We need a powered suit for our farm-work experiments: a full-body lifting exoskeleton, worn by one of our own people, that helps both arms and legs while he picks up 20 kg sacks of rice, carries them on his forearms and sets them down. The suit should take 10 kg of the 20 and his muscles the rest, and it should follow his own effort, not a joystick. We'll build two a year for ourselves. Supply, drive electronics and computer stand in a rack on a trailing lead; the rack is a separate job.

He squats until his hips bend 95° and his knees 105°, lifts his arms to 120° and bends his elbows to 105°. 50° a second will do, with slow steps only and about ten seconds of lifting in each minute. Keep the worn mass under 20 kg, and let him through a 750 mm shed door with his forearms raised. His sizes: shoulder to elbow 290 mm, hip to knee 405, knee to ankle 410, ankle 85 above the floor in size 26 rubber farm boots, hips 320 across, waist 910 to 960 in work clothes. I'd like 5 mm of trim either way on upper arm and thigh, and limb pieces that are quick to remake as we learn. Expect dust, sweat and drips, but no rain. If the power goes, the sack must stay up, and a helper must be able to free any powered joint by hand. The wearer needs his own emergency stop to IEC 60947-5-5, within reach even when everything has locked.

Aim for €25,000 a suit in material, bought parts and outside work. It gets built in our own small machine shop: one machinist, and no money for moulds or press dies.

## Design

**What a sack asks of each joint**

The suit's 10 kg is 5 kg an arm. The load sits about 215 mm beyond the elbow, so a straight, level arm puts 49 N × 0.505 m = 25 N m on the shoulder. The arm's own weight adds about 6, which makes 31 N m. The elbow needs 49 × 0.215 = 10.5 N m, plus a little for the forearm. I estimate about 30 N m for each hip in the squat, still to be tested. At the knee, half of the suit above it and half of the 10 kg come to about 140 N. With the shank at the ankle's 30° limit the knee stands 205 mm ahead of the ankle, so it needs 29 N m.

That gives eight powered joints in two sizes: shoulders, hips and knees around 30 N m, elbows well under 20.

**A drive that holds with the power off**

34 N m at 60°/s is only 36 W. A brushless motor turning at 3,000 rpm would need a reduction of 300 to 1, so several stages, and a brake on every joint to keep the sack up. I choose a travelling-wave ultrasonic motor instead. It gives its torque at 100 rpm, so one planetary stage of 10 to 1 is enough, and its rotor sticks to the stator when the power goes, so only the shoulders, and perhaps the knees, should need a brake. Only the piezo ring and its leads are specialist purchases; apart from standard bearings, seals and screws, the rest is turned, milled or cut from sheet.

The stator is phosphor bronze, 94 mm across, with 72 teeth. A phenolic lining runs on it under 600 N. With a friction of 0.16 at a mean radius of 44.5 mm it slips at 4.3 N m. I rate it at 2.3 N m for a fifth of the time, because the heat has to leave through the base and the drum. At 92 per cent efficiency the joint gets 21 N m rated and 39 N m peak.

That serves elbows, but knees only up to about 20° of shank tilt, and not a shoulder. A larger single stator would have to grow by √1.6, to about 119 mm, and the drum from 115 to about 140 mm. Instead, shoulders, hips and knees get a second stator in the same drum, with two thin rotors back to back on a rubber ring. Each lining carries 480 N, which gives 1.6 times the torque: 34 N m rated and 63 peak. One housing, gear stage and cover then serve all eight joints. That helps the price and a single machinist.

The gears have module 0.6: a sun of 15 teeth cut on the motor shaft, three planets of 60 and a ring of 135. Sun and planets are hobbed and hardened in 42CrMo4, then ground on their bearing seats and bores; the ring is broached in pre-hardened bar. A crossed roller bearing of 60 × 76 × 8 mm carries the limb in one row, which keeps the drum to 61 mm off its plate. A 2 mm rod runs from the carrier up through the hollow motor shaft and turns a magnet under a Hall chip, so the sensor reads the joint itself.

The output turns a drive arm, and the arm takes the limb along by a sprung 8 mm pin, 80 mm from the axis. Half a turn of a bought cam plunger draws the pin and keeps it drawn, and the limb swings free on the output's 25 mm pilot. At 63 N m the pin carries 63 / 0.08 = 790 N. In the link it runs in a bronze bush 12 mm across and 11 long, which puts 6 MPa on the plastic on average. As the pin enters by only 5.5 mm, the outer edge sees about 15. Two lugs on the gear housing stop a lug on the arm. One side of them allows 126° and the other 172°, so the same housing suits the hip's 125° and the shoulder's 170°.

**A skeleton on the outside of the limbs**

Members on both sides of each leg would meet between the thighs, so I keep one link on the outside. It is solid ABS plate, 12 or 15 mm thick. An aluminium link of 5 mm would weigh about the same as the 12 mm one and be stiffer. But ABS is cheap, gives the pin's bush its length, and is routed in one set-up, so a new limb piece is quick to make. The price is twist: with its cuff on one side, I expect the thigh link to turn about 4° at rated torque, and the thinner shank link about 6°. At the elbow, steel sleeves keep the drive's screws from making the plastic creep. Slots in the elbow and knee plates trim the limb by 8 mm either way.

The wearer also turns and spreads his limbs, so shoulder, hip and ankle each get two free hinges with stops. At shoulder and hip a drive's peak torque tips a hinge pin held by ears 30 mm apart: 63 / 0.03 = 2,100 N, or 42 MPa on a 10 × 5 mm ear. ABS will not stand that, so the shoulder and hip plates are 6061 aluminium with the fork milled in one piece.

At the knee's peak the shank cuff, 228 mm below the axis, takes 63 / 0.228 = 276 N. That force lies about 87 mm inside the knee plate and twists it with 24 N m. The two 14 mm bars beside the plate's long slot stand 36 mm apart, so each bends under 24 / 0.036 = 670 N, at about 42 MPa. ABS yields there, so this plate is 6061 as well and needs no sleeves. The shank link sees about 7 MPa in bending and 9 in twist, and stays ABS.

Up the back, one central tube would carry both arms and have to fork behind the neck. I use two square tubes, 25 × 25 × 1.5 mm, bent over the shoulders. Each sees the arm's 31 N m plus some 75 N of load and arm carried 174 mm ahead of it, about 44 N m fore and aft. That is 42 MPa in the plain tube and about 57 across the 8 mm holes at the pelvis. The tubes are bent over a mandrel in the softer T4 state, then aged to T6 and drilled in a jig.

At the foot, a 3 mm aluminium stirrup lies in the boot's arch on a rubber pad, so the suit stands on the ground and not on the wearer. Cuffs are ABS sheet of 4 or 6 mm bent hot over a form, most of them lined with foam. Only the shank's is 4 mm aluminium: the knee's peak bends it with 276 N × 43 mm, which makes 33 MPa, too near the yield of ABS. Sheet metal is laser-cut, and bent or rolled where it needs a shape. The junction box is sintered nylon. Nothing needs a mould.

**Cables and the stop**

Eight pressure buttons in the arm and thigh cuffs feel the muscles harden, one for each drive. Each limb has one harness, tied at the middle of each drum it crosses and then looped down to the link. The four harnesses plug into a junction board on the back, and a 37-way and a 25-way inlet take the tether. The motors run at about 130 V, so drums and frame are earthed. The stop button stands on the right wrist rest, facing the edge of the hand, with two opening contacts.

**Building and servicing it**

Linings are bonded, then lapped on their own stators under preload. Each motor is put together as a unit and screws to its gear stage; then sensor and lid go on, and the lid's screws also hold the motor's cover down. Spars, pelvic plates and yoke make the trunk. Arms and legs are built on the bench and hung on it, each by one hinge pin and clip, and come off the same way once their harness is unplugged and untied from the back; the right arm's earth wire comes off its stud as well. The harnesses go on last.

**Check against the brief**

- Load: met on rating at the elbow, with 21 N m against 10.5 and a little for the forearm. Not yet shown at the shoulder: 34 N m against 31, both estimates, which a load centred 60 mm farther out uses up. A twin motor must first give its torque on the bench, or the stators must grow. The hip is to be tested. The knee meets it on rating with both feet down, with 34 N m against 29 at the ankle's 30° limit. In a step one knee bears both shares, 58 N m there, so it serves only to about 17° of tilt; his steps must be measured against that.
- Speed and duty: met on rating, with 60°/s against 50, for a fifth of the time against a sixth asked; the speed under load and the heating are to be tested.
- Angles: met, with hip 110° for 95°, knee 120° for 105°, shoulder 140° for 120° and elbow 120° for 105°. In a deep squat the elbows lie just over the thighs, so he rises before he swings his arms.
- Mass: missed. I budgeted 18 kg, but the estimates add up to 21.5 without cables: drives 10.1, legs 5.8, arms 2.5, trunk frame 2.5, belt, pads and box 0.6. The shoulder brakes, and any at the knees, come on top, and I see no cheap way back under 20 kg: would a heavier suit still do?
- Door: to be tested. The suit is 614 mm wide over the lids and about 644 over the tied cables, but the cable loops may stand out further. The shoulder brakes widen it at this same place, where the door leaves 53 mm a side. A straight hanging arm must spread 22° to pass the hip drum, so the forearms do have to be up.
- Fit: limb lengths met, at 290, 405 and 410 mm; 358 mm between the hip hub caps for his 320; belt 896 to 980 mm for 910 to 960; trim 8 mm either way. Hip width and shank length suit this wearer only. The hip's upright hinge lies beside and behind his own joint, so the thigh cuff shifts as he turns a knee out.
- Power off: missed at the shoulder. If his muscles let go too, a level arm asks 56 N m, and his own limp arm about 10 more (a handbook 3.5 kg at 0.3 m), of a shoulder that slips at 63. So each shoulder needs a spring-applied brake that holds the arm alone with half as much again to spare, 1.5 × 66 / 10 = 9.9 N m at the motor shaft; it adds mass and width. Together with the stuck rotor it holds 99 + 63 = 162 N m, so the shoulder's gears, release pin, plate, hinges, cuff, spar and ABS link must be worked out again for that. An elbow asks about 25 and slips at 39. A knee at 30° of shank tilt asks 39 and slips at 63; a single stator, which slips at 39, would leave no margin. On one leg it asks 78 there and slips, so the knees need brakes too unless his steps stay below about 15°, which leaves half as much again to spare. The hips and the friction are to be tested. The legs will not hold his own weight, so he needs a fall harness on an overhead line until trials on it show that he keeps his feet when the power goes in mid-step.
- Release: every powered joint has one; drawing the pin under load is to be tested.
- Following his effort: provided for, to be tested.
- Stop: met on the suit, with a button to IEC 60947-5-5 at the right hand, carried on the forearm so that no locked joint comes between them; the relay that it drops belongs to the rack.
- Dust, sweat and drips: to be tested. There are sealed output bearings, O-rings at the shoulder and hip hinges and a skirted box cover. Nothing is proof against rain.
- Two a year with one machinist: met on tooling, with no moulds or press dies; his hours are not yet estimated, and must be before work starts.
- Quick to remake: met for the links and the elbow and knee plates, each cut from plate in one set-up, the knee's from aluminium and the rest from ABS.
- Cost: not costed; the parts list must still be priced against the €25,000. The common drive, ABS plate and home-built motors serve it.

The model that follows still has no shoulder brakes. They hold up its release, as do the open questions of the mass and the knee brakes, and the fall line must hang before anyone puts the suit on.

design.py (build123d, millimetres) builds the pieces and their assembly, and ends with product, the parts list, where each made piece names the folder of its shop programs. Its other words: bodies: what moves as one, the first standing still; joins: how the copies of a body hold; joints: a tree, each at 0 in the pose drawn; stops: copies that meet at the end of a range; couples: gears, screws, belts and cables; order: each copy with the way it comes from, and how far; show: about six seconds of the product at work; set: formed after fitting; slings: cloth or cord fast to two bodies; carries: the load of its use; yearly: how many are made in a year; spec: the ratings, loads, sizes and flows of such a product; drives: what moves each axis; tools: tool points with their payload; balances: it walks, flies, swims or balances; harnesses: wires and cables with their ends, holds and runs, cut to length. Part 1 of 4:

FILE: design.py
"""Tethered power-assist suit for farm work: eight ultrasonic drives on an ABS skeleton."""

import functools
import math

from build123d import *


LEFT, RIGHT = 1, -1
SIDES = {RIGHT: "right", LEFT: "left"}

# ---- Skeleton. The trunk's origin lies between the hips: x to the wearer's left, y back, z up.
THIGH, SHANK, ANKLE_HEIGHT, UPPER_ARM = 405, 410, 85, 290
SHOULDER_X, SHOULDER_Y, SHOULDER_Z = 246, -30, 467  # the shoulder drive's mounting face, with the arm not spread
SWIVEL_IN, SWIVEL_BACK, SWIVEL_UP = 62, 28, 48  # the shoulder swivel, from that face
SPREAD_X, BACK_Y = 92, 144  # the hip spread pin, in the spars' middle plane
HIP_X, HIP_AHEAD = 214, 66  # the hip drive's mounting face; hip swivel to hip axis
TOE_IN = 4  # the boot on its stirrup

RANGES = {
    "shoulder swivel": (-30, 30), "shoulder spread": (0, 45), "shoulder": (-30, 140), "elbow": (0, 120),
    "hip spread": (-10, 35), "hip swivel": (-5, 45), "hip": (-15, 110), "knee": (0, 120), "ankle": (-30, 30), "ankle roll": (-10, 10),
}
POSE = {
    RIGHT: dict(zip(RANGES, (4, 4, 6, 96, 5, 44, 109, 118.5, 18.6, 9.3))),
    LEFT: dict(zip(RANGES, (-12, 0, 38, 66, -1, 7, 109, 119, 22.5, 5))),
}
HIP_HEIGHT, LEAN, ROLL = 404.4, 13, -4.5

# ---- Holes
M3_CLEAR, M4_CLEAR, M5_CLEAR, M6_CLEAR, RIVET_HOLE = 3.4, 4.5, 5.5, 6.6, 4.2
M3_SINK, M5_SINK = 6.72, 11.2  # ISO 10642 heads
SMALL_PILOT, LARGE_PILOT = 2.3, 3.8  # tapping screws 2.9 and 4.8
TAP_DEPTH, CORE_DEPTH = 12, 15  # blind M5
EDGE = 0.4  # lead-in chamfer
SLIP, LOCATE, PRESS = 0.03, 0.08, 0.03  # off or onto a shaft's diameter
RUN, KNURLED, PIN_GRIP = 0.07, 0.08, 0.02  # off a pin in a pressed bush, onto a knurl in ABS, off a bought pin's hole

DRUM_D, STEP_D, FOOT_D, DRUM_BORE, REGISTER_D, REGISTER_H = 115, 104, 98, 110, 112.5, 1.5
SPIGOT_D, SPIGOT_H, MOUNT_R, SLEEVE_D, SLEEVE_H = 70, 5, 44, 7, 7  # 70 spigot, six M5 on 88
PILOT_D, OUTPUT_R, DOWEL_D, DOWEL_ANGLE = 25, 22.5, 5, 90  # 25 pilot, six M5 on 45, one dowel
ROLLER_BORE, ROLLER_D, ROLLER_W, ROLLER_Z = 60, 76, 8, 2  # crossed roller bearing RA6008
INNER_SHOULDER, OUTER_SHOULDER = 64, 71
CAP_Z, RING_Z, BASE_Z, COVER_Z, LID_Z, DRUM_H, LID_T = 11, 13, 21.5, 34, 57, 61, 1.5
RING_D, GEAR_SCREW_R, GEAR_SCREW_ANGLE, GEAR_SCREW_Z = 96, 45, 15, 5
RING_DOWEL_D, RING_DOWEL_R, RING_DOWEL_ANGLE = 4, 44.5, 36
RING_WAIST, RING_FLANGE, FOOT_H, FOOT_WAIST = 86, 1.5, 9, 82
MODULE, SUN_TEETH, PLANET_TEETH, SHIFT, BACKLASH = 0.6, 15, 60, 0.5, 0.04
RING_TEETH = SUN_TEETH + 2 * PLANET_TEETH
RATIO = 1 + RING_TEETH / SUN_TEETH
PLANET_R = MODULE * (SUN_TEETH + PLANET_TEETH) / 2
SUN_D, PLANET_D = MODULE * (SUN_TEETH + 2 + 2 * SHIFT), MODULE * (PLANET_TEETH + 2 - 2 * SHIFT)
RING_BORE = MODULE * (RING_TEETH - 2 - 2 * SHIFT)
PLANET_ANGLES, PLANET_Z, PLANET_W, PLANET_BORE, PLANET_PIN_D = (30, 150, 270), 14, 6, 8, 6
CARRIER_Z, CARRIER_TOP, ROD_D = 4.2, 12.5, 2
SHAFT_D, SUN_Z, SUN_TOP = 8, 13.5, 20.5
SPLINES, SPLINE_W, SPLINE_ROOT, SPLINE_Z = 4, 2, 3.05, 31.2
NUT_PITCH, THREAD_Z, TOP_BEARING_Z, SHAFT_BORE, SHAFT_SEAT, SEAT = 0.75, 38.5, 45, 3, 0.005, 0.012  # bearing seats k5 and N7
BASE_BEARING_D, BASE_BEARING_W, COVER_BEARING_BORE, COVER_BEARING_D, COVER_BEARING_W, SEAL_D = 22, 7, 6, 13, 5, 15  # 608 and 686
FLOOR_Z, STATOR_Z, SEAL_Z, BOSS_Z, LEDGE_D, BOSS_D, HUB_D, STATOR_SCREW_R = 25, 27, 28, 31, 98, 26, 44, 18
STATOR_D, STATOR_RIM, TEETH_BORE, STATOR_WEB_Z, STATOR_WEB_T, TEETH_Z = 94, 78, 84, 29.7, 1.2, 33
SLITS, SLIT_W, SLIT_H = 72, 1, 2.5
PIEZO_T, LINING_T, ROTOR_Z, DAMPER_T, SPRING_T, SHIM_T, PRELOAD = 0.5, 0.5, 37, 2, 1.5, 0.5, 0.75
TWIN_RIM_T, TWIN_PRELOAD, SEAT_D, SEAT_H = 1.55, 0.6, 22, 1
WEB_Z, WEB_TOP, WEB_HUB_R, SPOKE_W, LID_SCREW_R, LID_SCREW_ANGLE, LUG_D = 45.5, 51, 21.5, 8, 53, 22.5, 7
SPACER_H, BOARD_T, BOARD_SCREW_Y = 5, 1.6, 14
SOCKET_Z, SOCKET_ANGLE, SOCKET_DEPTH, PLUG_RISE, PLUG_LEG = 51, 11, 8, 19, 10
SOCKETS = {"Motor": (-SOCKET_ANGLE, 9, 0.6), "Sensor": (SOCKET_ANGLE, 7, 0.5)}  # place, thread and pitch: push-pull sizes 0B and 00
LEAD_R, LEAD_ANGLE = 49, -40
# The stops lie shut in the plate's bore. The arm's lug has 126 degrees between the housing's two, and 172 round their other side.
STOP_BORE, STOP_D, STOP_ANGLE, STOP_SPAN, ARM_LUG_SPAN, STOP_H = 55, 69.4, 78.5, 17, 14, 7
TWINS = ("shoulder", "hip", "knee")  # these motors have two stators

# ---- Links. x runs down the limb from the joint above.
LINK_T, PLATE_R, HUB_R, ARM_T, ARM_W, GUARD_D, GUARD_T = 12, 52, 30, 6, 32, 73, 1.5
RELEASE_X, RELEASE_D, RELEASE_BOSS, RELEASE_THREAD, DOG_D, DOG_STROKE, DOG_BUSH_D, LINK_PLAY = 80, 18, 4, 12, 8, 6, 12, 0.2
ARM_Z = -LINK_T - 1 - ARM_T  # the drive arm's inner face is the link's outer face
LINK_Z = ARM_Z - LINK_T
CLAMP_X, CLAMP_Y, CLAMP_T, NUT_PLATE_T, ADJUST = 34, 10, 2, 6, 8
SENSOR_X, SENSOR_D, SENSOR_NECK, SENSOR_BACK, LEAD_HOLE, TIE_X, TIE_H = 10, 8, 7, 10, 16, -22, 5
# width, length from the joint, middle of the cuff, thickness
LINKS = {"upper arm": (42, 204, 160, 15), "forearm": (42, 209, 165, LINK_T), "thigh": (50, 272, 225, 15), "shank": (40, SHANK + 20, 228, LINK_T)}
SENSED = ("upper arm", "forearm", "thigh")  # cuffs with a muscle sensor at the link; the thigh's has another behind
ANKLE_CUFF_X, ANKLE_STOP_R, ANKLE_STOP_D = 322, 36, 8
WRIST_FROM, WRIST_TO, BUTTON_Y, BUTTON_D = 62, 98, 122, 16  # wrist rest and stop button, from the forearm cuff's middle
WRIST_T, WRIST_ROOT = 3, 7  # the rest's sheet and its hollow corners

# ---- Cuffs: half of the flat on the link, outer corner radius, length, places of the straps.
CUFFS = {
    "upper arm": (22, 35, 100, (-32, 32)), "forearm": (22, 28, 100, (-32, 32)), "thigh": (26, 63, 150, (-54, 54)),
    "shank": (26, 43, 134, (-47, 47)), "ankle": (27, 29, 44, (0,)),
}
SHELL_T = {"upper arm": 6, "forearm": 6, "thigh": 6, "shank": 4, "ankle": 4}  # in ABS they bear 7 to 13 MPa at the rated torques; the shank's is aluminium and bears 18
FOAM_T, CUFF_LIP, BAND_T, BAND_W, WEBBING_T, STRAP_W, HOOP_T, STUD_L = 8, 20, 2, 36, 1.5, 25, 0.5, 10

# ---- Free hinges: a tongue with two flanged bushes, in a fork, on a 10 mm pin
PIN_D, CLIP_D, CLIP_T, BUSH_D, BUSH_L, BUSH_FLANGE, FLANGE_D, DRAG_CORD = 10, 8, 1, 12, 8, 1.4, 17, 1.8
TONGUE_T, EAR_T, HINGE_R, ROOT = 22, 5, 11, 11.2  # a fork's root is its hinge's stop
FORK_GAP = TONGUE_T + 3
FORK_TOP = FORK_GAP / 2 + EAR_T
SPREAD_ROOT, BLOCK_W = 18, 14  # the hip block's stop shoulder and its shank

# ---- Spine: two square tubes run from the pelvis up the back and over the shoulders
SPAR, SPAR_WALL, SPAR_CORNER, SPAR_X, SPAR_BEND, PELVIS_H = 25, 1.5, 2, 62, 80, 50
PLUG_L, PLUG_BORE, PLUG_PLAY, FRAME_SLEEVE_D = 40, 18, 0.2, 8

# ---- Yoke and pads
YOKE_T, SLOPE, YOKE_W, YOKE_FOOT = 1.5, 20, 85, 365
RAIL_W, RAIL_KNEE, SPAR_AT = 28, 22, -30  # along the rail, x runs outward to its knee
RAIL_SCREWS = [(x, y) for x in (-8, -76) for y in (-7, 7)]
COVER_T, COVER_SCREWS = 1.5, (-15, -46)
PAD_X, PAD_T, PAD_W, PAD_ROLL, PAD_TONGUE = -30, 5, 110, 38, 47

# ---- Back frame, belt and junction box
BACK_FOOT, BACK_TOP, BACK_T, BACK_PAD_Z, BELT_Z, BELT_W, BOX_Z = 112, 342, 4, 255, 140, 50, 205
PELVIS_BOLTS = [(x, z) for x in (-SPAR_X, SPAR_X) for z in (-15, 15)]
BACK_RIVETS = [(x, z) for x in (-SPAR_X, SPAR_X) for z in (BELT_Z - 15, BELT_Z + 15, BACK_PAD_Z)]
YOKE_RIVETS = (65, 105)  # along the spar, from its lower bend
EARTH_STUD = (-40, YOKE_FOOT + 15)
BELT_BOLTS = [(x, BELT_Z) for x in (-40, 40)]
BOX_SCREWS = [(x, y) for x in (-SPAR_X, SPAR_X) for y in (-22, 22)]
TETHER_X, TETHER_Z, TETHER_SPAN, CLAMP_EAR = 12, 19, 18, 2.5  # the tether's clamp on the rear pelvic plate
JUNCTION_W, JUNCTION_H, JUNCTION_Z, BOX_WALL, BOX_TOP = 170, 100, 8, 2, 28
JUNCTION_SCREWS = [(x, y) for x in (-79, 79) for y in (-44, 44)]
# Sockets on the junction board: ways, place along the edge, way the mouth faces.
JUNCTION_SOCKETS = {"J1": (25, 36, 90), "J2": (25, -36, 90), "J3": (25, 6, 0), "J4": (25, 6, 180), "J5": (37, -32, 270), "J6": (25, 38, 270), "J7": (4, -30, 0)}
SOCKET_WIDTHS, D_SUB_HOLES, D_SUB_INSET = {25: 55, 37: 72, 4: 18}, {25: 47.1, 37: 63.5}, 7.2
D_SUB_H, D_SUB_SHELL = 12.5, 6.4  # IEC 60807-3
D_SUBS = {"J1": "Limb socket", "J2": "Limb socket", "J3": "Limb socket", "J4": "Limb socket", "J5": "Motor inlet", "J6": "Signal inlet"}

# ---- Boot and stirrup
BOOT_Z, SOLE_H, ARCH_H, BOOT_WALL = -89, 22, 9, 2
SHEET_T, BEND_R, STIRRUP_Z = 3, 4, LINK_Z - 1.5
# The roll hinge under the ankle pin
ROLL_X, ROLL_PIN_D, ROLL_PIN_L, ROLL_ROOT, EYE_W, EYE_TAIL_T = 33, 6, 32, 6, 24, 4
LEAF_W = EYE_W + 0.2 + 2 * EAR_T
ROLL_Z, CHEEK_TOP = STIRRUP_Z + ROLL_ROOT, ROLL_X + 8.5
EYE_RIVETS = [(CHEEK_TOP + 7, -5.5), (CHEEK_TOP + 7, 5.5), (CHEEK_TOP + 17, 0)]
TREAD_FROM, TREAD_TO, TREAD_W, LUG_H, INSTEP_RIVET_Z, INSTEP_TILT = 35, 95, 112, 38, 28, 25
TREAD_MID = (TREAD_FROM + TREAD_TO) / 2
# Foot sections from heel to toe: y, half width, height, fullness.
FOOT_ROWS = [
    (64, 12, 62, 3), (58, 26, 82, 3.5), (45, 38, 100, 4), (25, 46, 118, 4.5), (0, 48, 126, 5), (-30, 48, 122, 4),
    (-60, 47, 105, 2.8), (-90, 47, 87, 2.4), (-120, 48, 73, 2.4), (-150, 46, 64, 2.5), (-174, 39, 59, 2.6), (-191, 26, 52, 2.6), (-200, 11, 40, 2.5),
]
# Leg sections from the ankle up: height, radius, shift toward the other leg.
LEG_ROWS = [(-14, 38, 0), (0, 41, 0), (30, 42, 0), (66, 47.2, 0), (112, 47.2, 0), (175, 56, 9.5)]


# ================================================================ Helpers
def sin(angle):
    return math.sin(math.radians(angle))


def cos(angle):
    return math.cos(math.radians(angle))


def polar(radius, angle):
    return radius * cos(angle), radius * sin(angle)


def bolt_circle(radius, count, start=0):
    return [polar(radius, start + 360 * k / count) for k in range(count)]


def above(z, points=((0, 0),)):
    """Places on a face that looks up."""
    return [Pos(x, y, z) for x, y in points]


def below(z, points=((0, 0),)):
    """Places on a face that looks down."""
    return [Pos(x, y, z) * Rot(180, 0, 0) for x, y in points]


def corners(profile):
    """The (radius, z) corners of a turned section, given as (diameter, z) or (diameter, z, chamfer)."""
    points, out = [Vector(p[0] / 2, p[1]) for p in profile], []
    for k, (point, row) in enumerate(zip(points, profile)):
        ends = (points[k - 1], points[(k + 1) % len(points)])
        out += [point + (end - point).normalized() * row[2] for end in ends] if len(row) == 3 else [point]
    return [(p.X, p.Y) for p in out]


def half_section(profile):
    """The sketch that is revolved for a turned piece."""
    with BuildSketch(Plane.XZ) as sketch:
        with BuildLine():
            Polyline(*corners(profile), close=True)
        make_face()
    return sketch.sketch


def tube(bore, outside, z0, z1):
    return [(bore, z0), (outside, z0), (outside, z1), (bore, z1)]


def outline(*rounds):
    """A face whose edge runs anticlockwise round circles (x, y, radius); a negative radius is a hollow corner."""
    lines = []
    for (x0, y0, r0), (x1, y1, r1) in zip(rounds, rounds[1:] + rounds[:1]):
        out = math.atan2(y1 - y0, x1 - x0) - math.acos((r0 - r1) / math.hypot(x1 - x0, y1 - y0))
        normal = Vector(math.cos(out), math.sin(out))
        lines.append(Edge.make_line(Vector(x0, y0) + normal * r0, Vector(x1, y1) + normal * r1))
    arcs = [Edge.make_tangent_arc(a @ 1, a % 1, b @ 0) for a, b in zip(lines, lines[1:] + lines[:1]) if (a @ 1 - b @ 0).length > 1e-6]
    return Face(Wire(lines + arcs))


def sector(bore, outside, middle, span):
    """A piece of a ring, span degrees wide."""
    ends = (middle - span / 2, middle, middle + span / 2)
    arcs = [Edge.make_three_point_arc(*[polar(d / 2, angle) for angle in ends[::way]]) for d, way in ((outside, 1), (bore, -1))]
    return Face(Wire([arcs[0], Edge.make_line(arcs[0] @ 1, arcs[1] @ 0), arcs[1], Edge.make_line(arcs[1] @ 1, arcs[0] @ 0)]))


def tooth_flank(teeth, shift, root, tip, backlash):
    """Three (radius, half angle) points of a 20 degree involute tooth, from root to tip."""
    base = MODULE * teeth / 2 * cos(20)
    involute = lambda radius: math.sqrt((radius / base) ** 2 - 1) - math.acos(base / radius)
    half = (math.pi / 2 + 2 * shift * sin(20) / cos(20) - backlash / MODULE) / teeth + involute(MODULE * teeth / 2)
    start = max(root, base)
    return [(r, math.degrees(half - involute(r))) for r in (start, 0.6 * start + 0.4 * tip, tip)]


def gear_face(teeth, shift):
    root, tip, pitch = MODULE * (teeth / 2 + shift - 1.25), MODULE * (teeth / 2 + shift + 1), 360 / teeth
    flank, edges = tooth_flank(teeth, shift, root, tip, BACKLASH), []
    foot = flank[0][1]
    for at in (k * pitch for k in range(teeth)):
        for way in (-1, 1):
            edges.append(Edge.make_three_point_arc(*[polar(r, at + way * half) for r, half in flank]))
            if flank[0][0] > root:
                edges.append(Edge.make_line(polar(root, at + way * foot), polar(flank[0][0], at + way * foot)))
        edges.append(Edge.make_line(polar(tip, at - flank[2][1]), polar(tip, at + flank[2][1])))
        edges.append(Edge.make_line(polar(root, at + foot), polar(root, at + pitch - foot)))
    return Face(Wire(edges))


def k_factor(radius, thickness):
    return 0.38 if radius <= thickness else 0.43 if radius <= 3 * thickness else 0.5


def flat_length(path, thickness):
    """The developed length of a path of flats and (angle, inner radius) bends."""
    return sum(math.radians(s[0]) * (s[1] + k_factor(s[1], thickness) * thickness) if isinstance(s, tuple) else s for s in path)


def folded(blank, thickness, ahead, behind=()):
    """A blank folded up along two paths that start at its origin, ahead toward +x and behind toward -x."""
    parts = []
    for turn, path in ((0, ahead), (180, behind)):
        place, flat, x = Rot(0, 0, turn), Rot(0, 0, -turn) * blank.face(), 0
        for step in path:
            length = flat_length([step], thickness)
            strip = (Pos(-x, 0) * flat & Pos(length / 2, 0) * Face.make_rect(length, 1000)).faces()[0]
            if isinstance(step, tuple):
                box, centre = strip.bounding_box(), step[1] + thickness
                cut = Face(Wire.make_polygon([(0, box.min.Y, 0), (0, box.max.Y, 0), (0, box.max.Y, thickness), (0, box.min.Y, thickness)]))
                parts.append(place * Solid.revolve(cut, step[0], Axis((0, 0, centre), (0, -1, 0))))
                place = place * Pos(0, 0, centre) * Rot(0, -step[0], 0) * Pos(0, 0, -centre)
            else:
                parts.append(place * Solid.extrude(strip, (0, 0, thickness)))
                place = place * Pos(length, 0, 0)
            x += length
    with BuildPart() as part:
        add(parts)
    return part.part


# ================================================================ Drive: gear stage
# At the twin motor's peak the sun's teeth bear 340 MPa and the planet pins 340. Under 120 N m of body weight a stop lug bears 150.
MOUNT_HOLES = bolt_circle(MOUNT_R, 6)
GEAR_HOLES = bolt_circle(GEAR_SCREW_R, 6, GEAR_SCREW_ANGLE)
RING_DOWEL_HOLE = [polar(RING_DOWEL_R, RING_DOWEL_ANGLE)]
OUTPUT_HOLES = bolt_circle(OUTPUT_R, 6)
DOWEL_HOLE = [polar(OUTPUT_R, DOWEL_ANGLE)]
PLANET_HOLES = [polar(PLANET_R, angle) for angle in PLANET_ANGLES]
STATOR_HOLES = bolt_circle(STATOR_SCREW_R, 3)
LID_HOLES = bolt_circle(LID_SCREW_R, 8, LID_SCREW_ANGLE)
BOARD_HOLES = bolt_circle(BOARD_SCREW_Y, 2, 90 + SOCKET_ANGLE)
ROLLER_TOP = ROLLER_Z + ROLLER_W

HOUSING_FLOOR, STOP_END = -2.6, -SPIGOT_H - STOP_H
GEAR_HOUSING = [
    (STOP_BORE, STOP_END), (STOP_D, STOP_END, EDGE), (STOP_D, -SPIGOT_H), (SPIGOT_D - LOCATE, EDGE - SPIGOT_H), (SPIGOT_D - LOCATE, 0),
    (FOOT_D, 0, EDGE), (FOOT_D, FOOT_H), (STEP_D - SLIP, FOOT_H, 1),
    (STEP_D - SLIP, BASE_Z - 0.2, EDGE), (RING_D, BASE_Z - 0.2, EDGE), (RING_D, CAP_Z - 0.2), (ROLLER_D, CAP_Z - 0.2, 0.3),
    (ROLLER_D, ROLLER_Z), (OUTER_SHOULDER, ROLLER_Z), (OUTER_SHOULDER, 1.4), (65, 1.4), (65, HOUSING_FLOOR), (STOP_BORE, HOUSING_FLOOR),
]


def stop_gaps():
    """What is milled out of the housing's nose to leave its two stop lugs."""
    return [sector(STOP_BORE - 12, STOP_D + 12, middle, 2 * half - STOP_SPAN) for middle, half in ((0, STOP_ANGLE), (180, 180 - STOP_ANGLE))]


def foot_recesses():
    """Open bays between the screws of the foot; the dowel takes the place of the sixth."""
    with BuildSketch() as bays:
        for k in range(1, 6):
            add(sector(FOOT_WAIST, FOOT_D + 10, RING_DOWEL_ANGLE + 1.5 + 60 * k, 32))
        fillet(bays.vertices(), 4.5)
    return bays.sketch


def make_gear_housing():
    with BuildPart() as part:
        revolve(half_section(GEAR_HOUSING), Axis.Z)
        for gap in stop_gaps():
            extrude(Pos(0, 0, STOP_END) * gap, amount=STOP_H, dir=(0, 0, 1), mode=Mode.SUBTRACT)
        extrude(foot_recesses(), amount=FOOT_H, dir=(0, 0, 1), mode=Mode.SUBTRACT)
        for holes, d in ((MOUNT_HOLES, 5), (RING_DOWEL_HOLE, RING_DOWEL_D - PIN_GRIP)):
            with Locations(*above(CAP_Z, holes)):
                Hole(d / 2, CAP_Z)
        with Locations(*below(0, GEAR_HOLES)):
            CounterBoreHole(M3_CLEAR / 2, 3, GEAR_SCREW_Z, CAP_Z)
    return part.part


BEARING_CAP = [
    (OUTER_SHOULDER, ROLLER_TOP), (ROLLER_D - 0.1, ROLLER_TOP, 0.3), (ROLLER_D - 0.1, CAP_Z),
    (RING_D - 0.3, CAP_Z, EDGE), (RING_D - 0.3, RING_Z), (OUTER_SHOULDER, RING_Z),
]


def make_bearing_cap():
    with BuildPart() as part:
        revolve(half_section(BEARING_CAP), Axis.Z)
        with Locations(*GEAR_HOLES):
            Hole(M3_CLEAR / 2)
        with Locations(*RING_DOWEL_HOLE):
            Hole(RING_DOWEL_D / 2 + 0.25)
    return part.part


RING_GEAR = [(RING_BORE, RING_Z), (RING_D - LOCATE, RING_Z, 0.3), (RING_D - LOCATE, BASE_Z, 0.3), (RING_BORE, BASE_Z)]


def ring_teeth():
    """The outline of the broach for the internal teeth."""
    flank = tooth_flank(RING_TEETH, -SHIFT, RING_BORE / 2 + 0.01, RING_BORE / 2 + 2.25 * MODULE, -BACKLASH)[::2]
    gap = [(r, -half) for r, half in flank] + flank[::-1]
    return [polar(r, 360 * k / RING_TEETH + angle) for k in range(RING_TEETH) for r, angle in gap]


RING_GROOVE = (RING_WAIST, RING_Z + RING_FLANGE, BASE_Z - RING_FLANGE)  # for lightness


def make_ring_gear():
    with BuildPart() as part:
        revolve(half_section(RING_GEAR), Axis.Z)
        revolve(half_section(tube(RING_WAIST, STEP_D, *RING_GROOVE[1:])), Axis.Z, mode=Mode.SUBTRACT)
        with Locations(*GEAR_HOLES):
            Hole(M3_CLEAR / 2)
        with Locations(*RING_DOWEL_HOLE):
            Hole((RING_DOWEL_D + SLIP) / 2)
        extrude(Face(Wire.make_polygon(ring_teeth())), amount=COVER_Z, mode=Mode.SUBTRACT)
    return part.part


PLANET = [(PLANET_BORE, 0, 0.3), (PLANET_D, 0), (PLANET_D, PLANET_W), (PLANET_BORE, PLANET_W, 0.3)]
PLANET_WEB = (12, 31, 2)  # hub, rim and thickness


def make_planet():
    with BuildPart() as part:
        extrude(gear_face(PLANET_TEETH, -SHIFT), amount=PLANET_W, dir=(0, 0, 1))
        with Locations(*above(PLANET_W), *below(0)):
            CounterSinkHole(PLANET_BORE / 2, PLANET_BORE / 2 + 0.3, counter_sink_angle=90)
        with PolarLocations(10.8, 6):
            Hole(4)
        revolve(half_section(tube(*PLANET_WEB, PLANET_W)), Axis.Z, mode=Mode.SUBTRACT)
    return part.part


PLANET_BUSH = [
    (PLANET_PIN_D, -1.4), (11, -1.4), (11, 0), (PLANET_BORE + PRESS, 0),
    (PLANET_BORE + PRESS, PLANET_W + 0.2, 0.3), (PLANET_PIN_D, PLANET_W + 0.2, 0.3),
]


def make_planet_bush():
    with BuildPart() as part:
        revolve(half_section(PLANET_BUSH), Axis.Z)
    return part.part


PIN_HEAD_Z = PLANET_Z + PLANET_W + 0.3
PLANET_PIN = [
    (0, CARRIER_Z + 0.3), (DOWEL_D + PRESS, CARRIER_Z + 0.3, EDGE), (DOWEL_D + PRESS, CARRIER_TOP), (PLANET_PIN_D - RUN, CARRIER_TOP),
    (PLANET_PIN_D - RUN, PIN_HEAD_Z), (9, PIN_HEAD_Z), (9, PIN_HEAD_Z + 0.8), (0, PIN_HEAD_Z + 0.8),
]


def make_planet_pin():
    with BuildPart() as part:
        revolve(half_section(PLANET_PIN), Axis.Z)
    return part.part


ROD_Z, ROD_HOLE = 8.5, ROD_D + 0.03
CARRIER = [
    (ROD_HOLE, ROD_Z), (34, ROD_Z), (34, CARRIER_Z), (ROLLER_BORE, CARRIER_Z, EDGE), (ROLLER_BORE, ROLLER_TOP),
    (INNER_SHOULDER, ROLLER_TOP), (INNER_SHOULDER, CARRIER_TOP, EDGE), (ROD_HOLE, CARRIER_TOP),
]


def make_carrier():
    with BuildPart() as part:
        revolve(half_section(CARRIER), Axis.Z)
        with Locations(*OUTPUT_HOLES, *PLANET_HOLES):
            Hole(DOWEL_D / 2)
        with Locations(*DOWEL_HOLE):
            Hole((DOWEL_D - PIN_GRIP) / 2)
    return part.part


PILOT_END, FLANGE_FLOOR = LINK_Z - LINK_PLAY, -21
FLANGE_TOP = CARRIER_Z - 0.15  # short of the carrier, so that the screws clamp the bearing's inner ring
OUTPUT_FLANGE = [
    (5, PILOT_END), (PILOT_D - LINK_PLAY, PILOT_END, EDGE), (PILOT_D - LINK_PLAY, ARM_Z), (PILOT_D - SLIP, ARM_Z + EDGE),
    (PILOT_D - SLIP, ARM_Z + ARM_T), (54, ARM_Z + ARM_T, EDGE), (54, -2),
    (INNER_SHOULDER, -2, EDGE), (INNER_SHOULDER, ROLLER_Z), (ROLLER_BORE, ROLLER_Z), (ROLLER_BORE, FLANGE_TOP, EDGE),
    (36, FLANGE_TOP), (36, -10), (19, -10), (19, FLANGE_FLOOR), (5, FLANGE_FLOOR),
]


def make_output_flange():
    with BuildPart() as part:
        revolve(half_section(OUTPUT_FLANGE), Axis.Z)
        with Locations(*OUTPUT_HOLES):
            Hole(M5_CLEAR / 2)
        with Locations(*DOWEL_HOLE):
            Hole((DOWEL_D + SLIP) / 2)
        with Locations(*bolt_circle(OUTPUT_R, 6, DOWEL_ANGLE)[1:]):
            Hole(3.25)  # for lightness
    return part.part


def make_drive_arm():
    """Its lug runs between the housing's stops, under a guard disc; the release in its tip takes the link along."""
    with BuildPart() as part:
        for radius, thickness in ((HUB_R, ARM_T), (GUARD_D / 2, GUARD_T)):
            with BuildSketch():
                neck = (radius + 1.5, ARM_W / 2 + 8)
                add(outline((0, 0, radius), (neck[0], -neck[1], -8), (RELEASE_X - 4, 0, ARM_W / 2), (*neck, -8)))
                with Locations((53, 0)):
                    SlotOverall(30, 16, mode=Mode.SUBTRACT)
            extrude(amount=thickness)
        extrude(sector(STOP_BORE, STOP_D, 0, ARM_LUG_SPAN), amount=STOP_H, dir=(0, 0, -1))
        Hole(PILOT_D / 2)
        with Locations(*above(ARM_T, OUTPUT_HOLES)):
            CounterSinkHole(M5_CLEAR / 2, M5_SINK / 2, counter_sink_angle=90)
        with Locations(polar(OUTPUT_R, -DOWEL_ANGLE)):
            Hole((DOWEL_D + SLIP) / 2)
        with Locations((RELEASE_X, 0)):
            Cylinder(RELEASE_D / 2, RELEASE_BOSS, align=(Align.CENTER, Align.CENTER, Align.MAX))
            Hole(RELEASE_THREAD / 2)
    return part.part


HUB_CAP_D, HUB_CAP_T = 40, 4
HUB_CAP = [(M5_CLEAR, 0), (HUB_CAP_D, 0), (HUB_CAP_D, 1.5), (24, HUB_CAP_T), (M5_SINK, HUB_CAP_T), (M5_CLEAR, HUB_CAP_T - (M5_SINK - M5_CLEAR) / 2)]


def make_hub_cap():
    with BuildPart() as part:
        revolve(half_section(HUB_CAP), Axis.Z)
    return part.part


# Manual release: a cam-action indexing plunger, M12 x 1 in the drive arm. Half a turn draws its sprung pin out of the link's bush,
# and a notch holds it there, captive; the limb then swings on the pilot. z = 0 is the face of the arm's boss.
RELEASE_NOSE, BARREL_H = -RELEASE_BOSS - ARM_T, 6
LEVER_L, LEVER_TIP = 25, 3  # when released, the lever points at the drum
RELEASE_PIN = [(0, RELEASE_NOSE - DOG_STROKE + 0.5), (DOG_D - SLIP, RELEASE_NOSE - DOG_STROKE + 0.5, 0.8), (DOG_D - SLIP, -3), (4, -3), (4, BARREL_H)]


def make_release_barrel():
    with BuildPart() as part:
        revolve(half_section([(DOG_D, RELEASE_NOSE), (RELEASE_THREAD, RELEASE_NOSE, 0.5), (RELEASE_THREAD, BARREL_H), (4.1, BARREL_H), (4.1, 4), (DOG_D, 4)]), Axis.Z)
        with BuildSketch():
            RegularPolygon(7.5, 6, major_radius=False)
            Circle(DOG_D / 2, mode=Mode.SUBTRACT)
        extrude(amount=3)
    return part.part


def make_release_knob():
    with BuildPart() as part:
        revolve(half_section([*RELEASE_PIN, (15, BARREL_H), (15, 22), (26, 22, 0.8), (26, 28, 0.8), (12, 28), (12, 12), (0, 12)]), Axis.Z)
        with Locations((0, 0, 25)), PolarLocations(14, 10):
            Cylinder(2, 6, mode=Mode.SUBTRACT)
    return part.part


def make_release_lever():
    with BuildPart() as part:
        revolve(half_section([*RELEASE_PIN, (0, BARREL_H)]), Axis.Z)
        extrude(Pos(0, 0, BARREL_H) * outline((0, 0, 7.5), (LEVER_L - LEVER_TIP, 0, LEVER_TIP)), amount=7, dir=(0, 0, 1))
    return part.part


DOG_BUSH = [(DOG_D + 0.1, -LINK_T + 1), (DOG_BUSH_D + KNURLED, -LINK_T + 1, 0.3), (DOG_BUSH_D + KNURLED, 0), (DOG_D + 0.1, 0, 0.3)]


def make_dog_bush():
    with BuildPart() as part:
        revolve(half_section(DOG_BUSH), Axis.Z)
    return part.part


def sleeve(length):
    """Knurled into ABS, which would creep under a screw's pull."""
    return [(5.2, 0), (SLEEVE_D + KNURLED, 0), (SLEEVE_D + KNURLED, length, 0.3), (5.2, length)]


def make_sleeve(length):
    with BuildPart() as part:
        revolve(half_section(sleeve(length)), Axis.Z)
    return part.part


# ================================================================ Drive: travelling-wave motor
MOTOR_BASE = [
    (SEAL_D, SUN_TOP + BASE_BEARING_W), (BASE_BEARING_D - SEAT, SUN_TOP + BASE_BEARING_W), (BASE_BEARING_D - SEAT, BASE_Z, EDGE),
    (STEP_D, BASE_Z), (STEP_D, BASE_Z - REGISTER_H, EDGE),
    (DRUM_D, BASE_Z - REGISTER_H, 1.5), (DRUM_D, COVER_Z, 0.3), (REGISTER_D, COVER_Z), (REGISTER_D, COVER_Z - REGISTER_H - 0.2),
    (DRUM_BORE, COVER_Z - REGISTER_H - 0.2), (DRUM_BORE, BOSS_Z), (SEAL_D, BOSS_Z, EDGE),
]
# Ring pockets: bore, outside, floor.
BASE_POCKETS = [(BOSS_D - SLIP, LEDGE_D, STATOR_Z), (HUB_D, LEDGE_D, FLOOR_Z), (HUB_D, 82, BASE_Z + 2.5)]
CLOCKING_HOLES = bolt_circle(GEAR_SCREW_R, 12, GEAR_SCREW_ANGLE)  # the sockets can face any of twelve ways


def drum_room():
    """The drum's inside, with a lug round each lid screw."""
    with BuildSketch() as room:
        Circle(DRUM_BORE / 2 - 0.1)
        with Locations(*LID_HOLES):
            Circle(LUG_D / 2, mode=Mode.SUBTRACT)
    return room.sketch


def base_room():
    with BuildSketch() as room:
        add(drum_room())
        fillet([corner for corner in room.vertices() if abs(corner.Y) > 1 and math.hypot(corner.X, corner.Y) > LID_SCREW_R + 1], 4.5)
        Circle(STATOR_D / 2, mode=Mode.SUBTRACT)
    return room.sketch


def make_motor_base():
    with BuildPart() as part:
        revolve(half_section(MOTOR_BASE), Axis.Z)
        for bore, outside, floor in BASE_POCKETS:
            revolve(half_section(tube(bore, outside, floor, COVER_Z)), Axis.Z, mode=Mode.SUBTRACT)
        extrude(Pos(0, 0, FLOOR_Z) * base_room(), amount=COVER_Z, mode=Mode.SUBTRACT)
        with Locations(*CLOCKING_HOLES, *STATOR_HOLES):
            Hole(1.5)
        with Locations(*above(BOSS_Z, LID_HOLES)):
            CounterBoreHole(1.25, 1.5, 6, 7.5)  # M3, tapped 6 deep
    return part.part


# The preload dishes the stator's web and the single rotor's, and tilts each face by CONE across the track.
# Both are made hollow by as much, so that they lie flat on each other under load; they are lapped together, preloaded, after bonding.
CONE = 0.05
STATOR = [
    (BOSS_D, STATOR_Z, EDGE), (STATOR_D, STATOR_Z), (STATOR_D, TEETH_Z), (TEETH_BORE, TEETH_Z - CONE),
    (TEETH_BORE, TEETH_Z - SLIT_H - 0.1), (STATOR_RIM, STATOR_WEB_Z), (BOSS_D, STATOR_WEB_Z),
]
STATOR_RELIEF = (HUB_D, STATOR_RIM, STATOR_WEB_Z - STATOR_WEB_T)


def make_stator():
    with BuildPart() as part:
        revolve(half_section(STATOR), Axis.Z)
        revolve(half_section(tube(*STATOR_RELIEF, 0)), Axis.Z, mode=Mode.SUBTRACT)
        with Locations(*above(STATOR_WEB_Z, STATOR_HOLES)):
            CounterSinkHole(M3_CLEAR / 2, M3_SINK / 2, counter_sink_angle=90)
        with Locations((0, 0, TEETH_Z)), PolarLocations((STATOR_D + TEETH_BORE) / 4, SLITS):
            Box(8, SLIT_W, 2 * SLIT_H, mode=Mode.SUBTRACT)
    return part.part


def make_piezo_ring():
    with BuildPart() as part:
        revolve(half_section(tube(STATOR_RIM, STATOR_D, STATOR_Z - PIEZO_T, STATOR_Z)), Axis.Z)
    return part.part


LEAD_FROM, LEAD_W, FILM = 40, 8, 0.3


def make_flexible_lead():
    """Four tracks on film, soldered under the piezo ring and led up past the rotor."""
    with BuildPart() as part:
        top = STATOR_Z - PIEZO_T
        with BuildSketch(Plane.XZ):
            Polygon((LEAD_FROM, top), (LEAD_FROM, top - FILM), (LEAD_R + FILM, top - FILM), (LEAD_R + FILM, SOCKET_Z + 2), (LEAD_R, SOCKET_Z + 2), (LEAD_R, top), align=None)
        extrude(amount=LEAD_W / 2, both=True)
    return part.part


def make_bridge_lead():
    """Joins the upper piezo ring to the flexible lead. Its phases cross, so that both waves run the same way."""
    with BuildPart() as part:
        low = SEAT_Z + PIEZO_T
        with BuildSketch(Plane.XZ):
            Polygon((LEAD_FROM, low), (LEAD_R, low), (LEAD_R, low + 3), (LEAD_R - FILM, low + 3), (LEAD_R - FILM, low + FILM), (LEAD_FROM, low + FILM), align=None)
        extrude(amount=LEAD_W / 2, both=True)
    return part.part


def ring_blank(bore, outside):
    with BuildSketch() as blank:
        Circle(outside / 2)
        Circle(bore / 2, mode=Mode.SUBTRACT)
    return blank.sketch


def make_friction_lining():
    with BuildPart() as part:
        extrude(ring_blank(TEETH_BORE, STATOR_D), amount=LINING_T)
    return part.part


RIM_Z = TEETH_Z + LINING_T
ROTOR_HUB_Z = BOSS_Z + 1.2  # the preload sinks it by 0.5
ROTOR_BORE, ROTOR_HUB_D = 6, 16  # the bore as drilled for the broach
ROTOR = [
    (ROTOR_BORE, ROTOR_HUB_Z), (ROTOR_HUB_D, ROTOR_HUB_Z, EDGE), (ROTOR_HUB_D, RIM_Z + CONE), (TEETH_BORE, RIM_Z + CONE), (STATOR_D, RIM_Z),
    (STATOR_D, ROTOR_Z + 1, EDGE), (TEETH_BORE, ROTOR_Z + 1), (TEETH_BORE, ROTOR_Z), (ROTOR_BORE, ROTOR_Z),
]
ROTOR_POCKETS = [(ROTOR_HUB_D, TEETH_BORE, RIM_Z + 1), (60, TEETH_BORE, ROTOR_Z - 1.2)]


def spline_bore():
    """A hub slides on the shaft's splines, whose flanks bear 50 MPa at the rated torque and 95 when the lining slips."""
    with BuildSketch() as bore:
        Circle(SHAFT_D / 2)
        with PolarLocations(SPLINE_ROOT + 0.05, SPLINES):
            Rectangle(SPLINE_W, SPLINE_W - SLIP, align=(Align.MIN, Align.CENTER), mode=Mode.SUBTRACT)
    return bore.sketch


def make_rotor():
    with BuildPart() as part:
        revolve(half_section(ROTOR), Axis.Z)
        for pocket in ROTOR_POCKETS:
            revolve(half_section(tube(*pocket, 0)), Axis.Z, mode=Mode.SUBTRACT)
        extrude(spline_bore(), amount=WEB_Z, mode=Mode.SUBTRACT)
    return part.part


# The twin motor: a second stator hangs from the cover, and two thin rotors lie back to back on a rubber ring between the stators.
TWIN_HUB_Z, TWIN_BACK = SPLINE_Z + 0.4, RIM_Z + TWIN_RIM_T
TWIN_MIDDLE = TWIN_BACK + (DAMPER_T - TWIN_PRELOAD) / 2
TWIN_WEB = (ROTOR_HUB_D, TEETH_BORE, TWIN_BACK - 1)
SEAT_Z = 2 * TWIN_MIDDLE - STATOR_Z
STATOR_SEAT = [
    (18, SEAT_Z - 2), (BOSS_D - SLIP, SEAT_Z - 2, EDGE), (BOSS_D - SLIP, SEAT_Z), (2 * WEB_HUB_R, SEAT_Z), (2 * WEB_HUB_R, WEB_Z),
    (SEAT_D - SLIP, WEB_Z), (SEAT_D - SLIP, WEB_Z + SEAT_H - 0.2, 0.2), (18, WEB_Z + SEAT_H - 0.2),
]


def make_twin_rotor():
    with BuildPart() as part:
        revolve(half_section(tube(0, STATOR_D, RIM_Z, TWIN_BACK)), Axis.Z)
        revolve(half_section(tube(0, ROTOR_HUB_D, TWIN_HUB_Z, RIM_Z)), Axis.Z)
        revolve(half_section(tube(*TWIN_WEB, 0)), Axis.Z, mode=Mode.SUBTRACT)
        extrude(spline_bore(), amount=WEB_Z, mode=Mode.SUBTRACT)
    return part.part


def make_stator_seat():
    """Centres the upper stator. Its flange is faced to fit, until the closed cover presses by TWIN_PRELOAD: 480 N on each lining."""
    # The stators' webs and the cover's spokes are the springs; all of their travel is drawn into the rubber ring
    with BuildPart() as part:
        revolve(half_section(STATOR_SEAT), Axis.Z)
        with Locations(*STATOR_HOLES):
            Hole(M3_CLEAR / 2)
    return part.part


def make_twin_damping_ring():
    with BuildPart() as part:
        extrude(ring_blank(TEETH_BORE, STATOR_D), amount=DAMPER_T)
    return part.part


SHAFT_TOP, ROD_GUIDE = TOP_BEARING_Z + COVER_BEARING_W, ROD_D + 0.1
LOWER_SEAT = [(SHAFT_D + SHAFT_SEAT, SUN_TOP), (SHAFT_D + SHAFT_SEAT, BOSS_Z - 1)]
UPPER_SEAT = [(COVER_BEARING_BORE + SHAFT_SEAT, TOP_BEARING_Z), (COVER_BEARING_BORE + SHAFT_SEAT, SHAFT_TOP, EDGE)]
SHAFT_STEM = [*LOWER_SEAT, (SHAFT_D - SLIP, BOSS_Z), (SHAFT_D - SLIP, TOP_BEARING_Z, EDGE), *UPPER_SEAT]
SHAFT_HOLLOW = [(ROD_GUIDE, SHAFT_TOP), (ROD_GUIDE, THREAD_Z + 0.16), (SHAFT_BORE, THREAD_Z), (SHAFT_BORE, SUN_Z)]  # its top centres the sensor rod


def make_motor_shaft():
    """The sun is cut on its end, and bears on the lower bearing against the preload."""
    with BuildPart() as part:
        extrude(Pos(0, 0, SUN_Z) * gear_face(SUN_TEETH, SHIFT), amount=SUN_TOP - SUN_Z, dir=(0, 0, 1))
        revolve(half_section([(0, SUN_TOP), *SHAFT_STEM, (0, SHAFT_TOP)]), Axis.Z)
        revolve(half_section([(0, SHAFT_TOP), *SHAFT_HOLLOW, (0, SUN_Z)]), Axis.Z, mode=Mode.SUBTRACT)
        for k in range(SPLINES):
            with BuildSketch(Plane.YZ.rotated((0, 0, 360 * k / SPLINES)).offset(SPLINE_ROOT)), Locations((0, (SPLINE_Z + SHAFT_TOP) / 2)):
                SlotCenterToCenter(SHAFT_TOP - SPLINE_Z, SPLINE_W, rotation=90)
            extrude(amount=SPLINE_W, mode=Mode.SUBTRACT)
    return part.part


def make_damping_ring():
    with BuildPart() as part:
        extrude(ring_blank(44, 56), amount=DAMPER_T)
    return part.part


def make_plate_spring():
    """The nut is set until the shaft slips at the stall torque: about one turn, PRELOAD, past first touch, and 600 N."""
    # Spring, rotor and stator dish by about 0.2 each; all of that travel is drawn into the damping ring
    with BuildPart() as part:
        extrude(ring_blank(SHAFT_D + 0.2, 56), amount=SPRING_T)
    return part.part


def make_preload_shim():
    with BuildPart() as part:
        extrude(ring_blank(SHAFT_D + 0.2, 18), amount=SHIM_T)
    return part.part


MOTOR_COVER = [
    (COVER_BEARING_D, WEB_Z + SEAT_H, 0.3), (SEAT_D, WEB_Z + SEAT_H), (SEAT_D, WEB_Z, 0.2),
    (DRUM_BORE, WEB_Z), (DRUM_BORE, COVER_Z - REGISTER_H), (REGISTER_D - 0.1, COVER_Z - REGISTER_H, 0.3),
    (REGISTER_D - 0.1, COVER_Z), (DRUM_D, COVER_Z, 0.3), (DRUM_D, LID_Z, 0.3), (REGISTER_D - 0.1, LID_Z),
    (REGISTER_D - 0.1, DRUM_H - LID_T, 0.3), (LEDGE_D, DRUM_H - LID_T), (LEDGE_D, WEB_TOP),
    (11, WEB_TOP), (11, SHAFT_TOP + 0.3), (COVER_BEARING_D, SHAFT_TOP + 0.3),
]  # its bearing floats in an H7 seat


def cover_windows():
    with BuildSketch() as windows:
        add(drum_room())
        Circle(WEB_HUB_R, mode=Mode.SUBTRACT)
        for angle in (LID_SCREW_ANGLE, LID_SCREW_ANGLE + 90):
            Rectangle(DRUM_D, SPOKE_W, rotation=angle, mode=Mode.SUBTRACT)
        fillet(windows.vertices(), 4.5)
    return windows.sketch


def radial(angle):
    """A socket's place on the cover: z points out of the drum, x toward the link."""
    return Rot(0, 0, angle) * Pos(DRUM_D / 2, 0, SOCKET_Z) * Rot(0, 90, 0)


def make_motor_cover():
    with BuildPart() as part:
        revolve(half_section(MOTOR_COVER), Axis.Z)
        extrude(cover_windows(), amount=DRUM_H, mode=Mode.SUBTRACT)
        with Locations(*LID_HOLES):
            Hole(M3_CLEAR / 2)
        with Locations(*BOARD_HOLES):
            Hole(1.25)
        with Locations(*STATOR_HOLES):
            Hole(1.5)
        for angle, d, _ in SOCKETS.values():
            with Locations(radial(angle)):
                Hole(d / 2, SOCKET_DEPTH)
    return part.part


DRUM_LID = [(0, DRUM_H - LID_T), (REGISTER_D, DRUM_H - LID_T), (REGISTER_D, LID_Z + 0.2), (DRUM_D, LID_Z + 0.2, 0.3), (DRUM_D, DRUM_H, 0.6), (0, DRUM_H)]


def make_drum_lid():
    with BuildPart() as part:
        revolve(half_section(DRUM_LID), Axis.Z)
        with Locations(*LID_HOLES):
            Hole(M3_CLEAR / 2)
    return part.part


# ================================================================ Drive: angle sensor and sockets
MAGNET_D, MAGNET_H, MAGNET_Z = 6, 2, WEB_TOP + 0.5
HOLDER_D, HOLDER_BORE, HOLDER_Z, HOLDER_TOP = 8, MAGNET_D + 0.1, MAGNET_Z - 1, MAGNET_Z + 1.5
ROD_L = MAGNET_Z - ROD_Z


def make_sensor_rod():
    """Carries the output's angle up through the hollow motor shaft."""
    with BuildPart() as part:
        Cylinder(ROD_D / 2, ROD_L, align=(Align.CENTER, Align.CENTER, Align.MIN))
    return part.part


MAGNET_HOLDER = [
    (ROD_HOLE, HOLDER_Z), (HOLDER_D, HOLDER_Z), (HOLDER_D, HOLDER_TOP, 0.2),
    (HOLDER_BORE, HOLDER_TOP, 0.2), (HOLDER_BORE, MAGNET_Z), (ROD_HOLE, MAGNET_Z),
]


def make_magnet_holder():
    """Centres the magnet, which seats on the rod's end"""
    with BuildPart() as part:
        revolve(half_section(MAGNET_HOLDER), Axis.Z)
    return part.part


def make_sensor_magnet():
    """A solid disc, as the angle chip reads the field close to the axis."""
    with BuildPart() as part:
        Cylinder(MAGNET_D / 2, MAGNET_H, align=(Align.CENTER, Align.CENTER, Align.MIN))
    return part.part


def make_ring(bore, outside, height):
    """A bought ring: spacer or washer."""
    with BuildPart() as part:
        extrude(ring_blank(bore, outside), amount=height)
    return part.part


def make_bearing_ring(bore, outside, width):
    with BuildPart() as part:
        revolve(half_section([(*corner, 0.3) for corner in tube(bore, outside, 0, width)]), Axis.Z)
    return part.part


def make_shaft_seal():
    with BuildPart() as part:
        revolve(half_section([(SHAFT_D, 0.6), (10, 0.6), (10, 2), (13, 2), (13, 0), (15, 0, 0.3), (15, 3), (9, 3), (SHAFT_D, 1.2)]), Axis.Z)
    return part.part


ANGLE_BOARD = (-9, 21, 38)  # from x, to x, width


def make_angle_board():
    with BuildPart() as part:
        x0, x1, width = ANGLE_BOARD
        with BuildSketch(), Locations(((x0 + x1) / 2, 0)):
            RectangleRounded(x1 - x0, width, 2)
        extrude(amount=BOARD_T)
        with Locations((0, -BOARD_SCREW_Y), (0, BOARD_SCREW_Y)):
            Hole(1.35)
    return part.part


def make_socket(kind):
    """Push-pull receptacle, with the groove that the plug latches in."""
    d = SOCKETS[kind][1]
    with BuildPart() as part:
        revolve(half_section([(0, -SOCKET_DEPTH), (d, -SOCKET_DEPTH), (d, 0), (d + 1, 0), (d + 1, 1), (d, 1), (d, 5), (d - 3, 5), (d - 3, 2.5), (d - 2.2, 2.5), (d - 2.2, 0.5), (0, 0.5)]), Axis.Z)
    return part.part


def make_elbow_plug(kind):
    d = SOCKETS[kind][1]
    with BuildPart() as part:
        top = PLUG_RISE + d / 2 + 1
        revolve(half_section([(0, 0.7), (d - 3.4, 0.7), (d - 2.4, 2.5), (d - 3, 2.5), (d - 3, 5), (d + 0.6, 5), (d + 0.6, 12), (d, 12), (d, top, 1), (0, top)]), Axis.Z)
        with BuildSketch(Plane.YZ), Locations((0, PLUG_RISE)):
            Circle((d - 1) / 2)
        extrude(amount=PLUG_LEG)
    return part.part


def make_socket_block():
    """The white guard round a drum's two sockets."""
    with BuildPart() as part:
        with BuildSketch(Plane.XY.offset(SOCKET_Z)) as plan:
            add(sector(DRUM_D + 0.1, DRUM_D + 10, 0, 2 * SOCKET_ANGLE + 16))
            fillet(plan.vertices(), 1)
        extrude(amount=7, both=True)
        for angle, d, _ in SOCKETS.values():
            with Locations(radial(angle)):
                Cylinder(d / 2 + 0.9, 14, mode=Mode.SUBTRACT)
    return part.part


# ================================================================ Plates that carry the drives
def housing_angle(joint, side):
    """How the gear housing is turned on its plate, so that the stops lie evenly about the range."""
    return flexion(joint, side) * sum(RANGES[joint]) / 2 + (180 if joint == "shoulder" else 0)


def flexion(joint, side):
    """The sense in which a joint bends, seen from outside."""
    return side if joint == "knee" else -side


def drive_plate(shape, joint, side, hole):
    """A plate with the seat of a drive; its outer face is z = 0."""
    with BuildPart() as part:
        extrude(shape, amount=LINK_T, dir=(0, 0, -1))
        Hole(SPIGOT_D / 2)
        with Locations(*below(-LINK_T, bolt_circle(MOUNT_R, 6, housing_angle(joint, side)))):
            CounterBoreHole(hole / 2, 5, LINK_T - SLEEVE_H)
    return part.part


PLATE_WALL = 2


def plate_pockets(joint, side):
    """The shoulder and hip plates are hollowed between their screws, under the drum"""
    with BuildSketch() as pockets:
        for k in range(6):
            add(sector(SPIGOT_D + 2 * PLATE_WALL, FOOT_D, housing_angle(joint, side) + 30 + 60 * k, 42))
        fillet(pockets.vertices(), 4.5)
    return pockets.sketch


SPREAD_IN = LINK_T + ROOT  # the shoulder spread pin, from the drive's mounting face
SHOULDER_CORNER = (3 - SWIVEL_UP - HINGE_R, SWIVEL_BACK + FORK_TOP, 3)

def make_shoulder_plate(side):
    """Its two ears are the fork of the shoulder spread, and its inner face is that fork's root."""
    with BuildPart() as part:
        add(drive_plate(outline((0, 0, PLATE_R), SHOULDER_CORNER, (SHOULDER_CORNER[0], SWIVEL_BACK - FORK_TOP, 3)), "shoulder", LEFT, M5_CLEAR))
        extrude(plate_pockets("shoulder", LEFT), amount=LINK_T - PLATE_WALL, dir=(0, 0, -1), mode=Mode.SUBTRACT)
        with Locations((-SWIVEL_UP, SWIVEL_BACK, -LINK_T)), GridLocations(0, FORK_GAP + EAR_T, 1, 2):
            Box(2 * HINGE_R, EAR_T, ROOT + 10, align=(Align.CENTER, Align.CENTER, Align.MAX))
        with Locations(Pos(-SWIVEL_UP, SWIVEL_BACK, -SPREAD_IN) * Rot(90, 0, 0)):
            Hole(PIN_D / 2)
        if side == RIGHT:
            mirror(about=Plane.XZ, mode=Mode.REPLACE)
    return part.part


HIP_LUG, HIP_LUG_T = (-62, 110), 3  # holds the harness behind the hip drive
HIP_FORK_FROM = HIP_AHEAD - 18.5


def make_hip_plate(side):
    """Seat of the hip drive and fork of the hip swivel, in one piece."""
    with BuildPart() as part:
        end = HIP_AHEAD + HINGE_R - 3
        fork = [(FORK_TOP + 7, 56, -7), (FORK_TOP - 2, end, 2), (2 - FORK_TOP, end, 2), (-FORK_TOP - 7, 56, -7)]
        add(drive_plate(outline((0, 0, PLATE_R), *fork), "hip", LEFT, M5_CLEAR))
        with BuildSketch():
            add(outline((0, 0, PLATE_R), *fork, (*HIP_LUG, 12), (*polar(PLATE_R + 8, 152), -7)))
            Circle(PLATE_R - 2, mode=Mode.SUBTRACT)
        extrude(amount=-HIP_LUG_T)
        with BuildSketch(), Locations((0, HIP_FORK_FROM)):
            RectangleRounded(2 * FORK_TOP, end + 2 - HIP_FORK_FROM, 2, align=(Align.CENTER, Align.MIN))
        extrude(amount=-TONGUE_T)
        extrude(plate_pockets("hip", LEFT), amount=LINK_T - PLATE_WALL, dir=(0, 0, -1), mode=Mode.SUBTRACT)
        with Locations(Pos(0, HIP_AHEAD, -LINK_T) * Rot(0, 90, 0)):
            Box(2 * TONGUE_T, 2 * ROOT, FORK_GAP, mode=Mode.SUBTRACT)
            Hole(PIN_D / 2)
        if side == RIGHT:
            mirror(about=Plane.XZ, mode=Mode.REPLACE)
    return part.part


CLAMP_HOLES = [(x, y) for x in (-CLAMP_X, CLAMP_X) for y in (-CLAMP_Y, CLAMP_Y)]
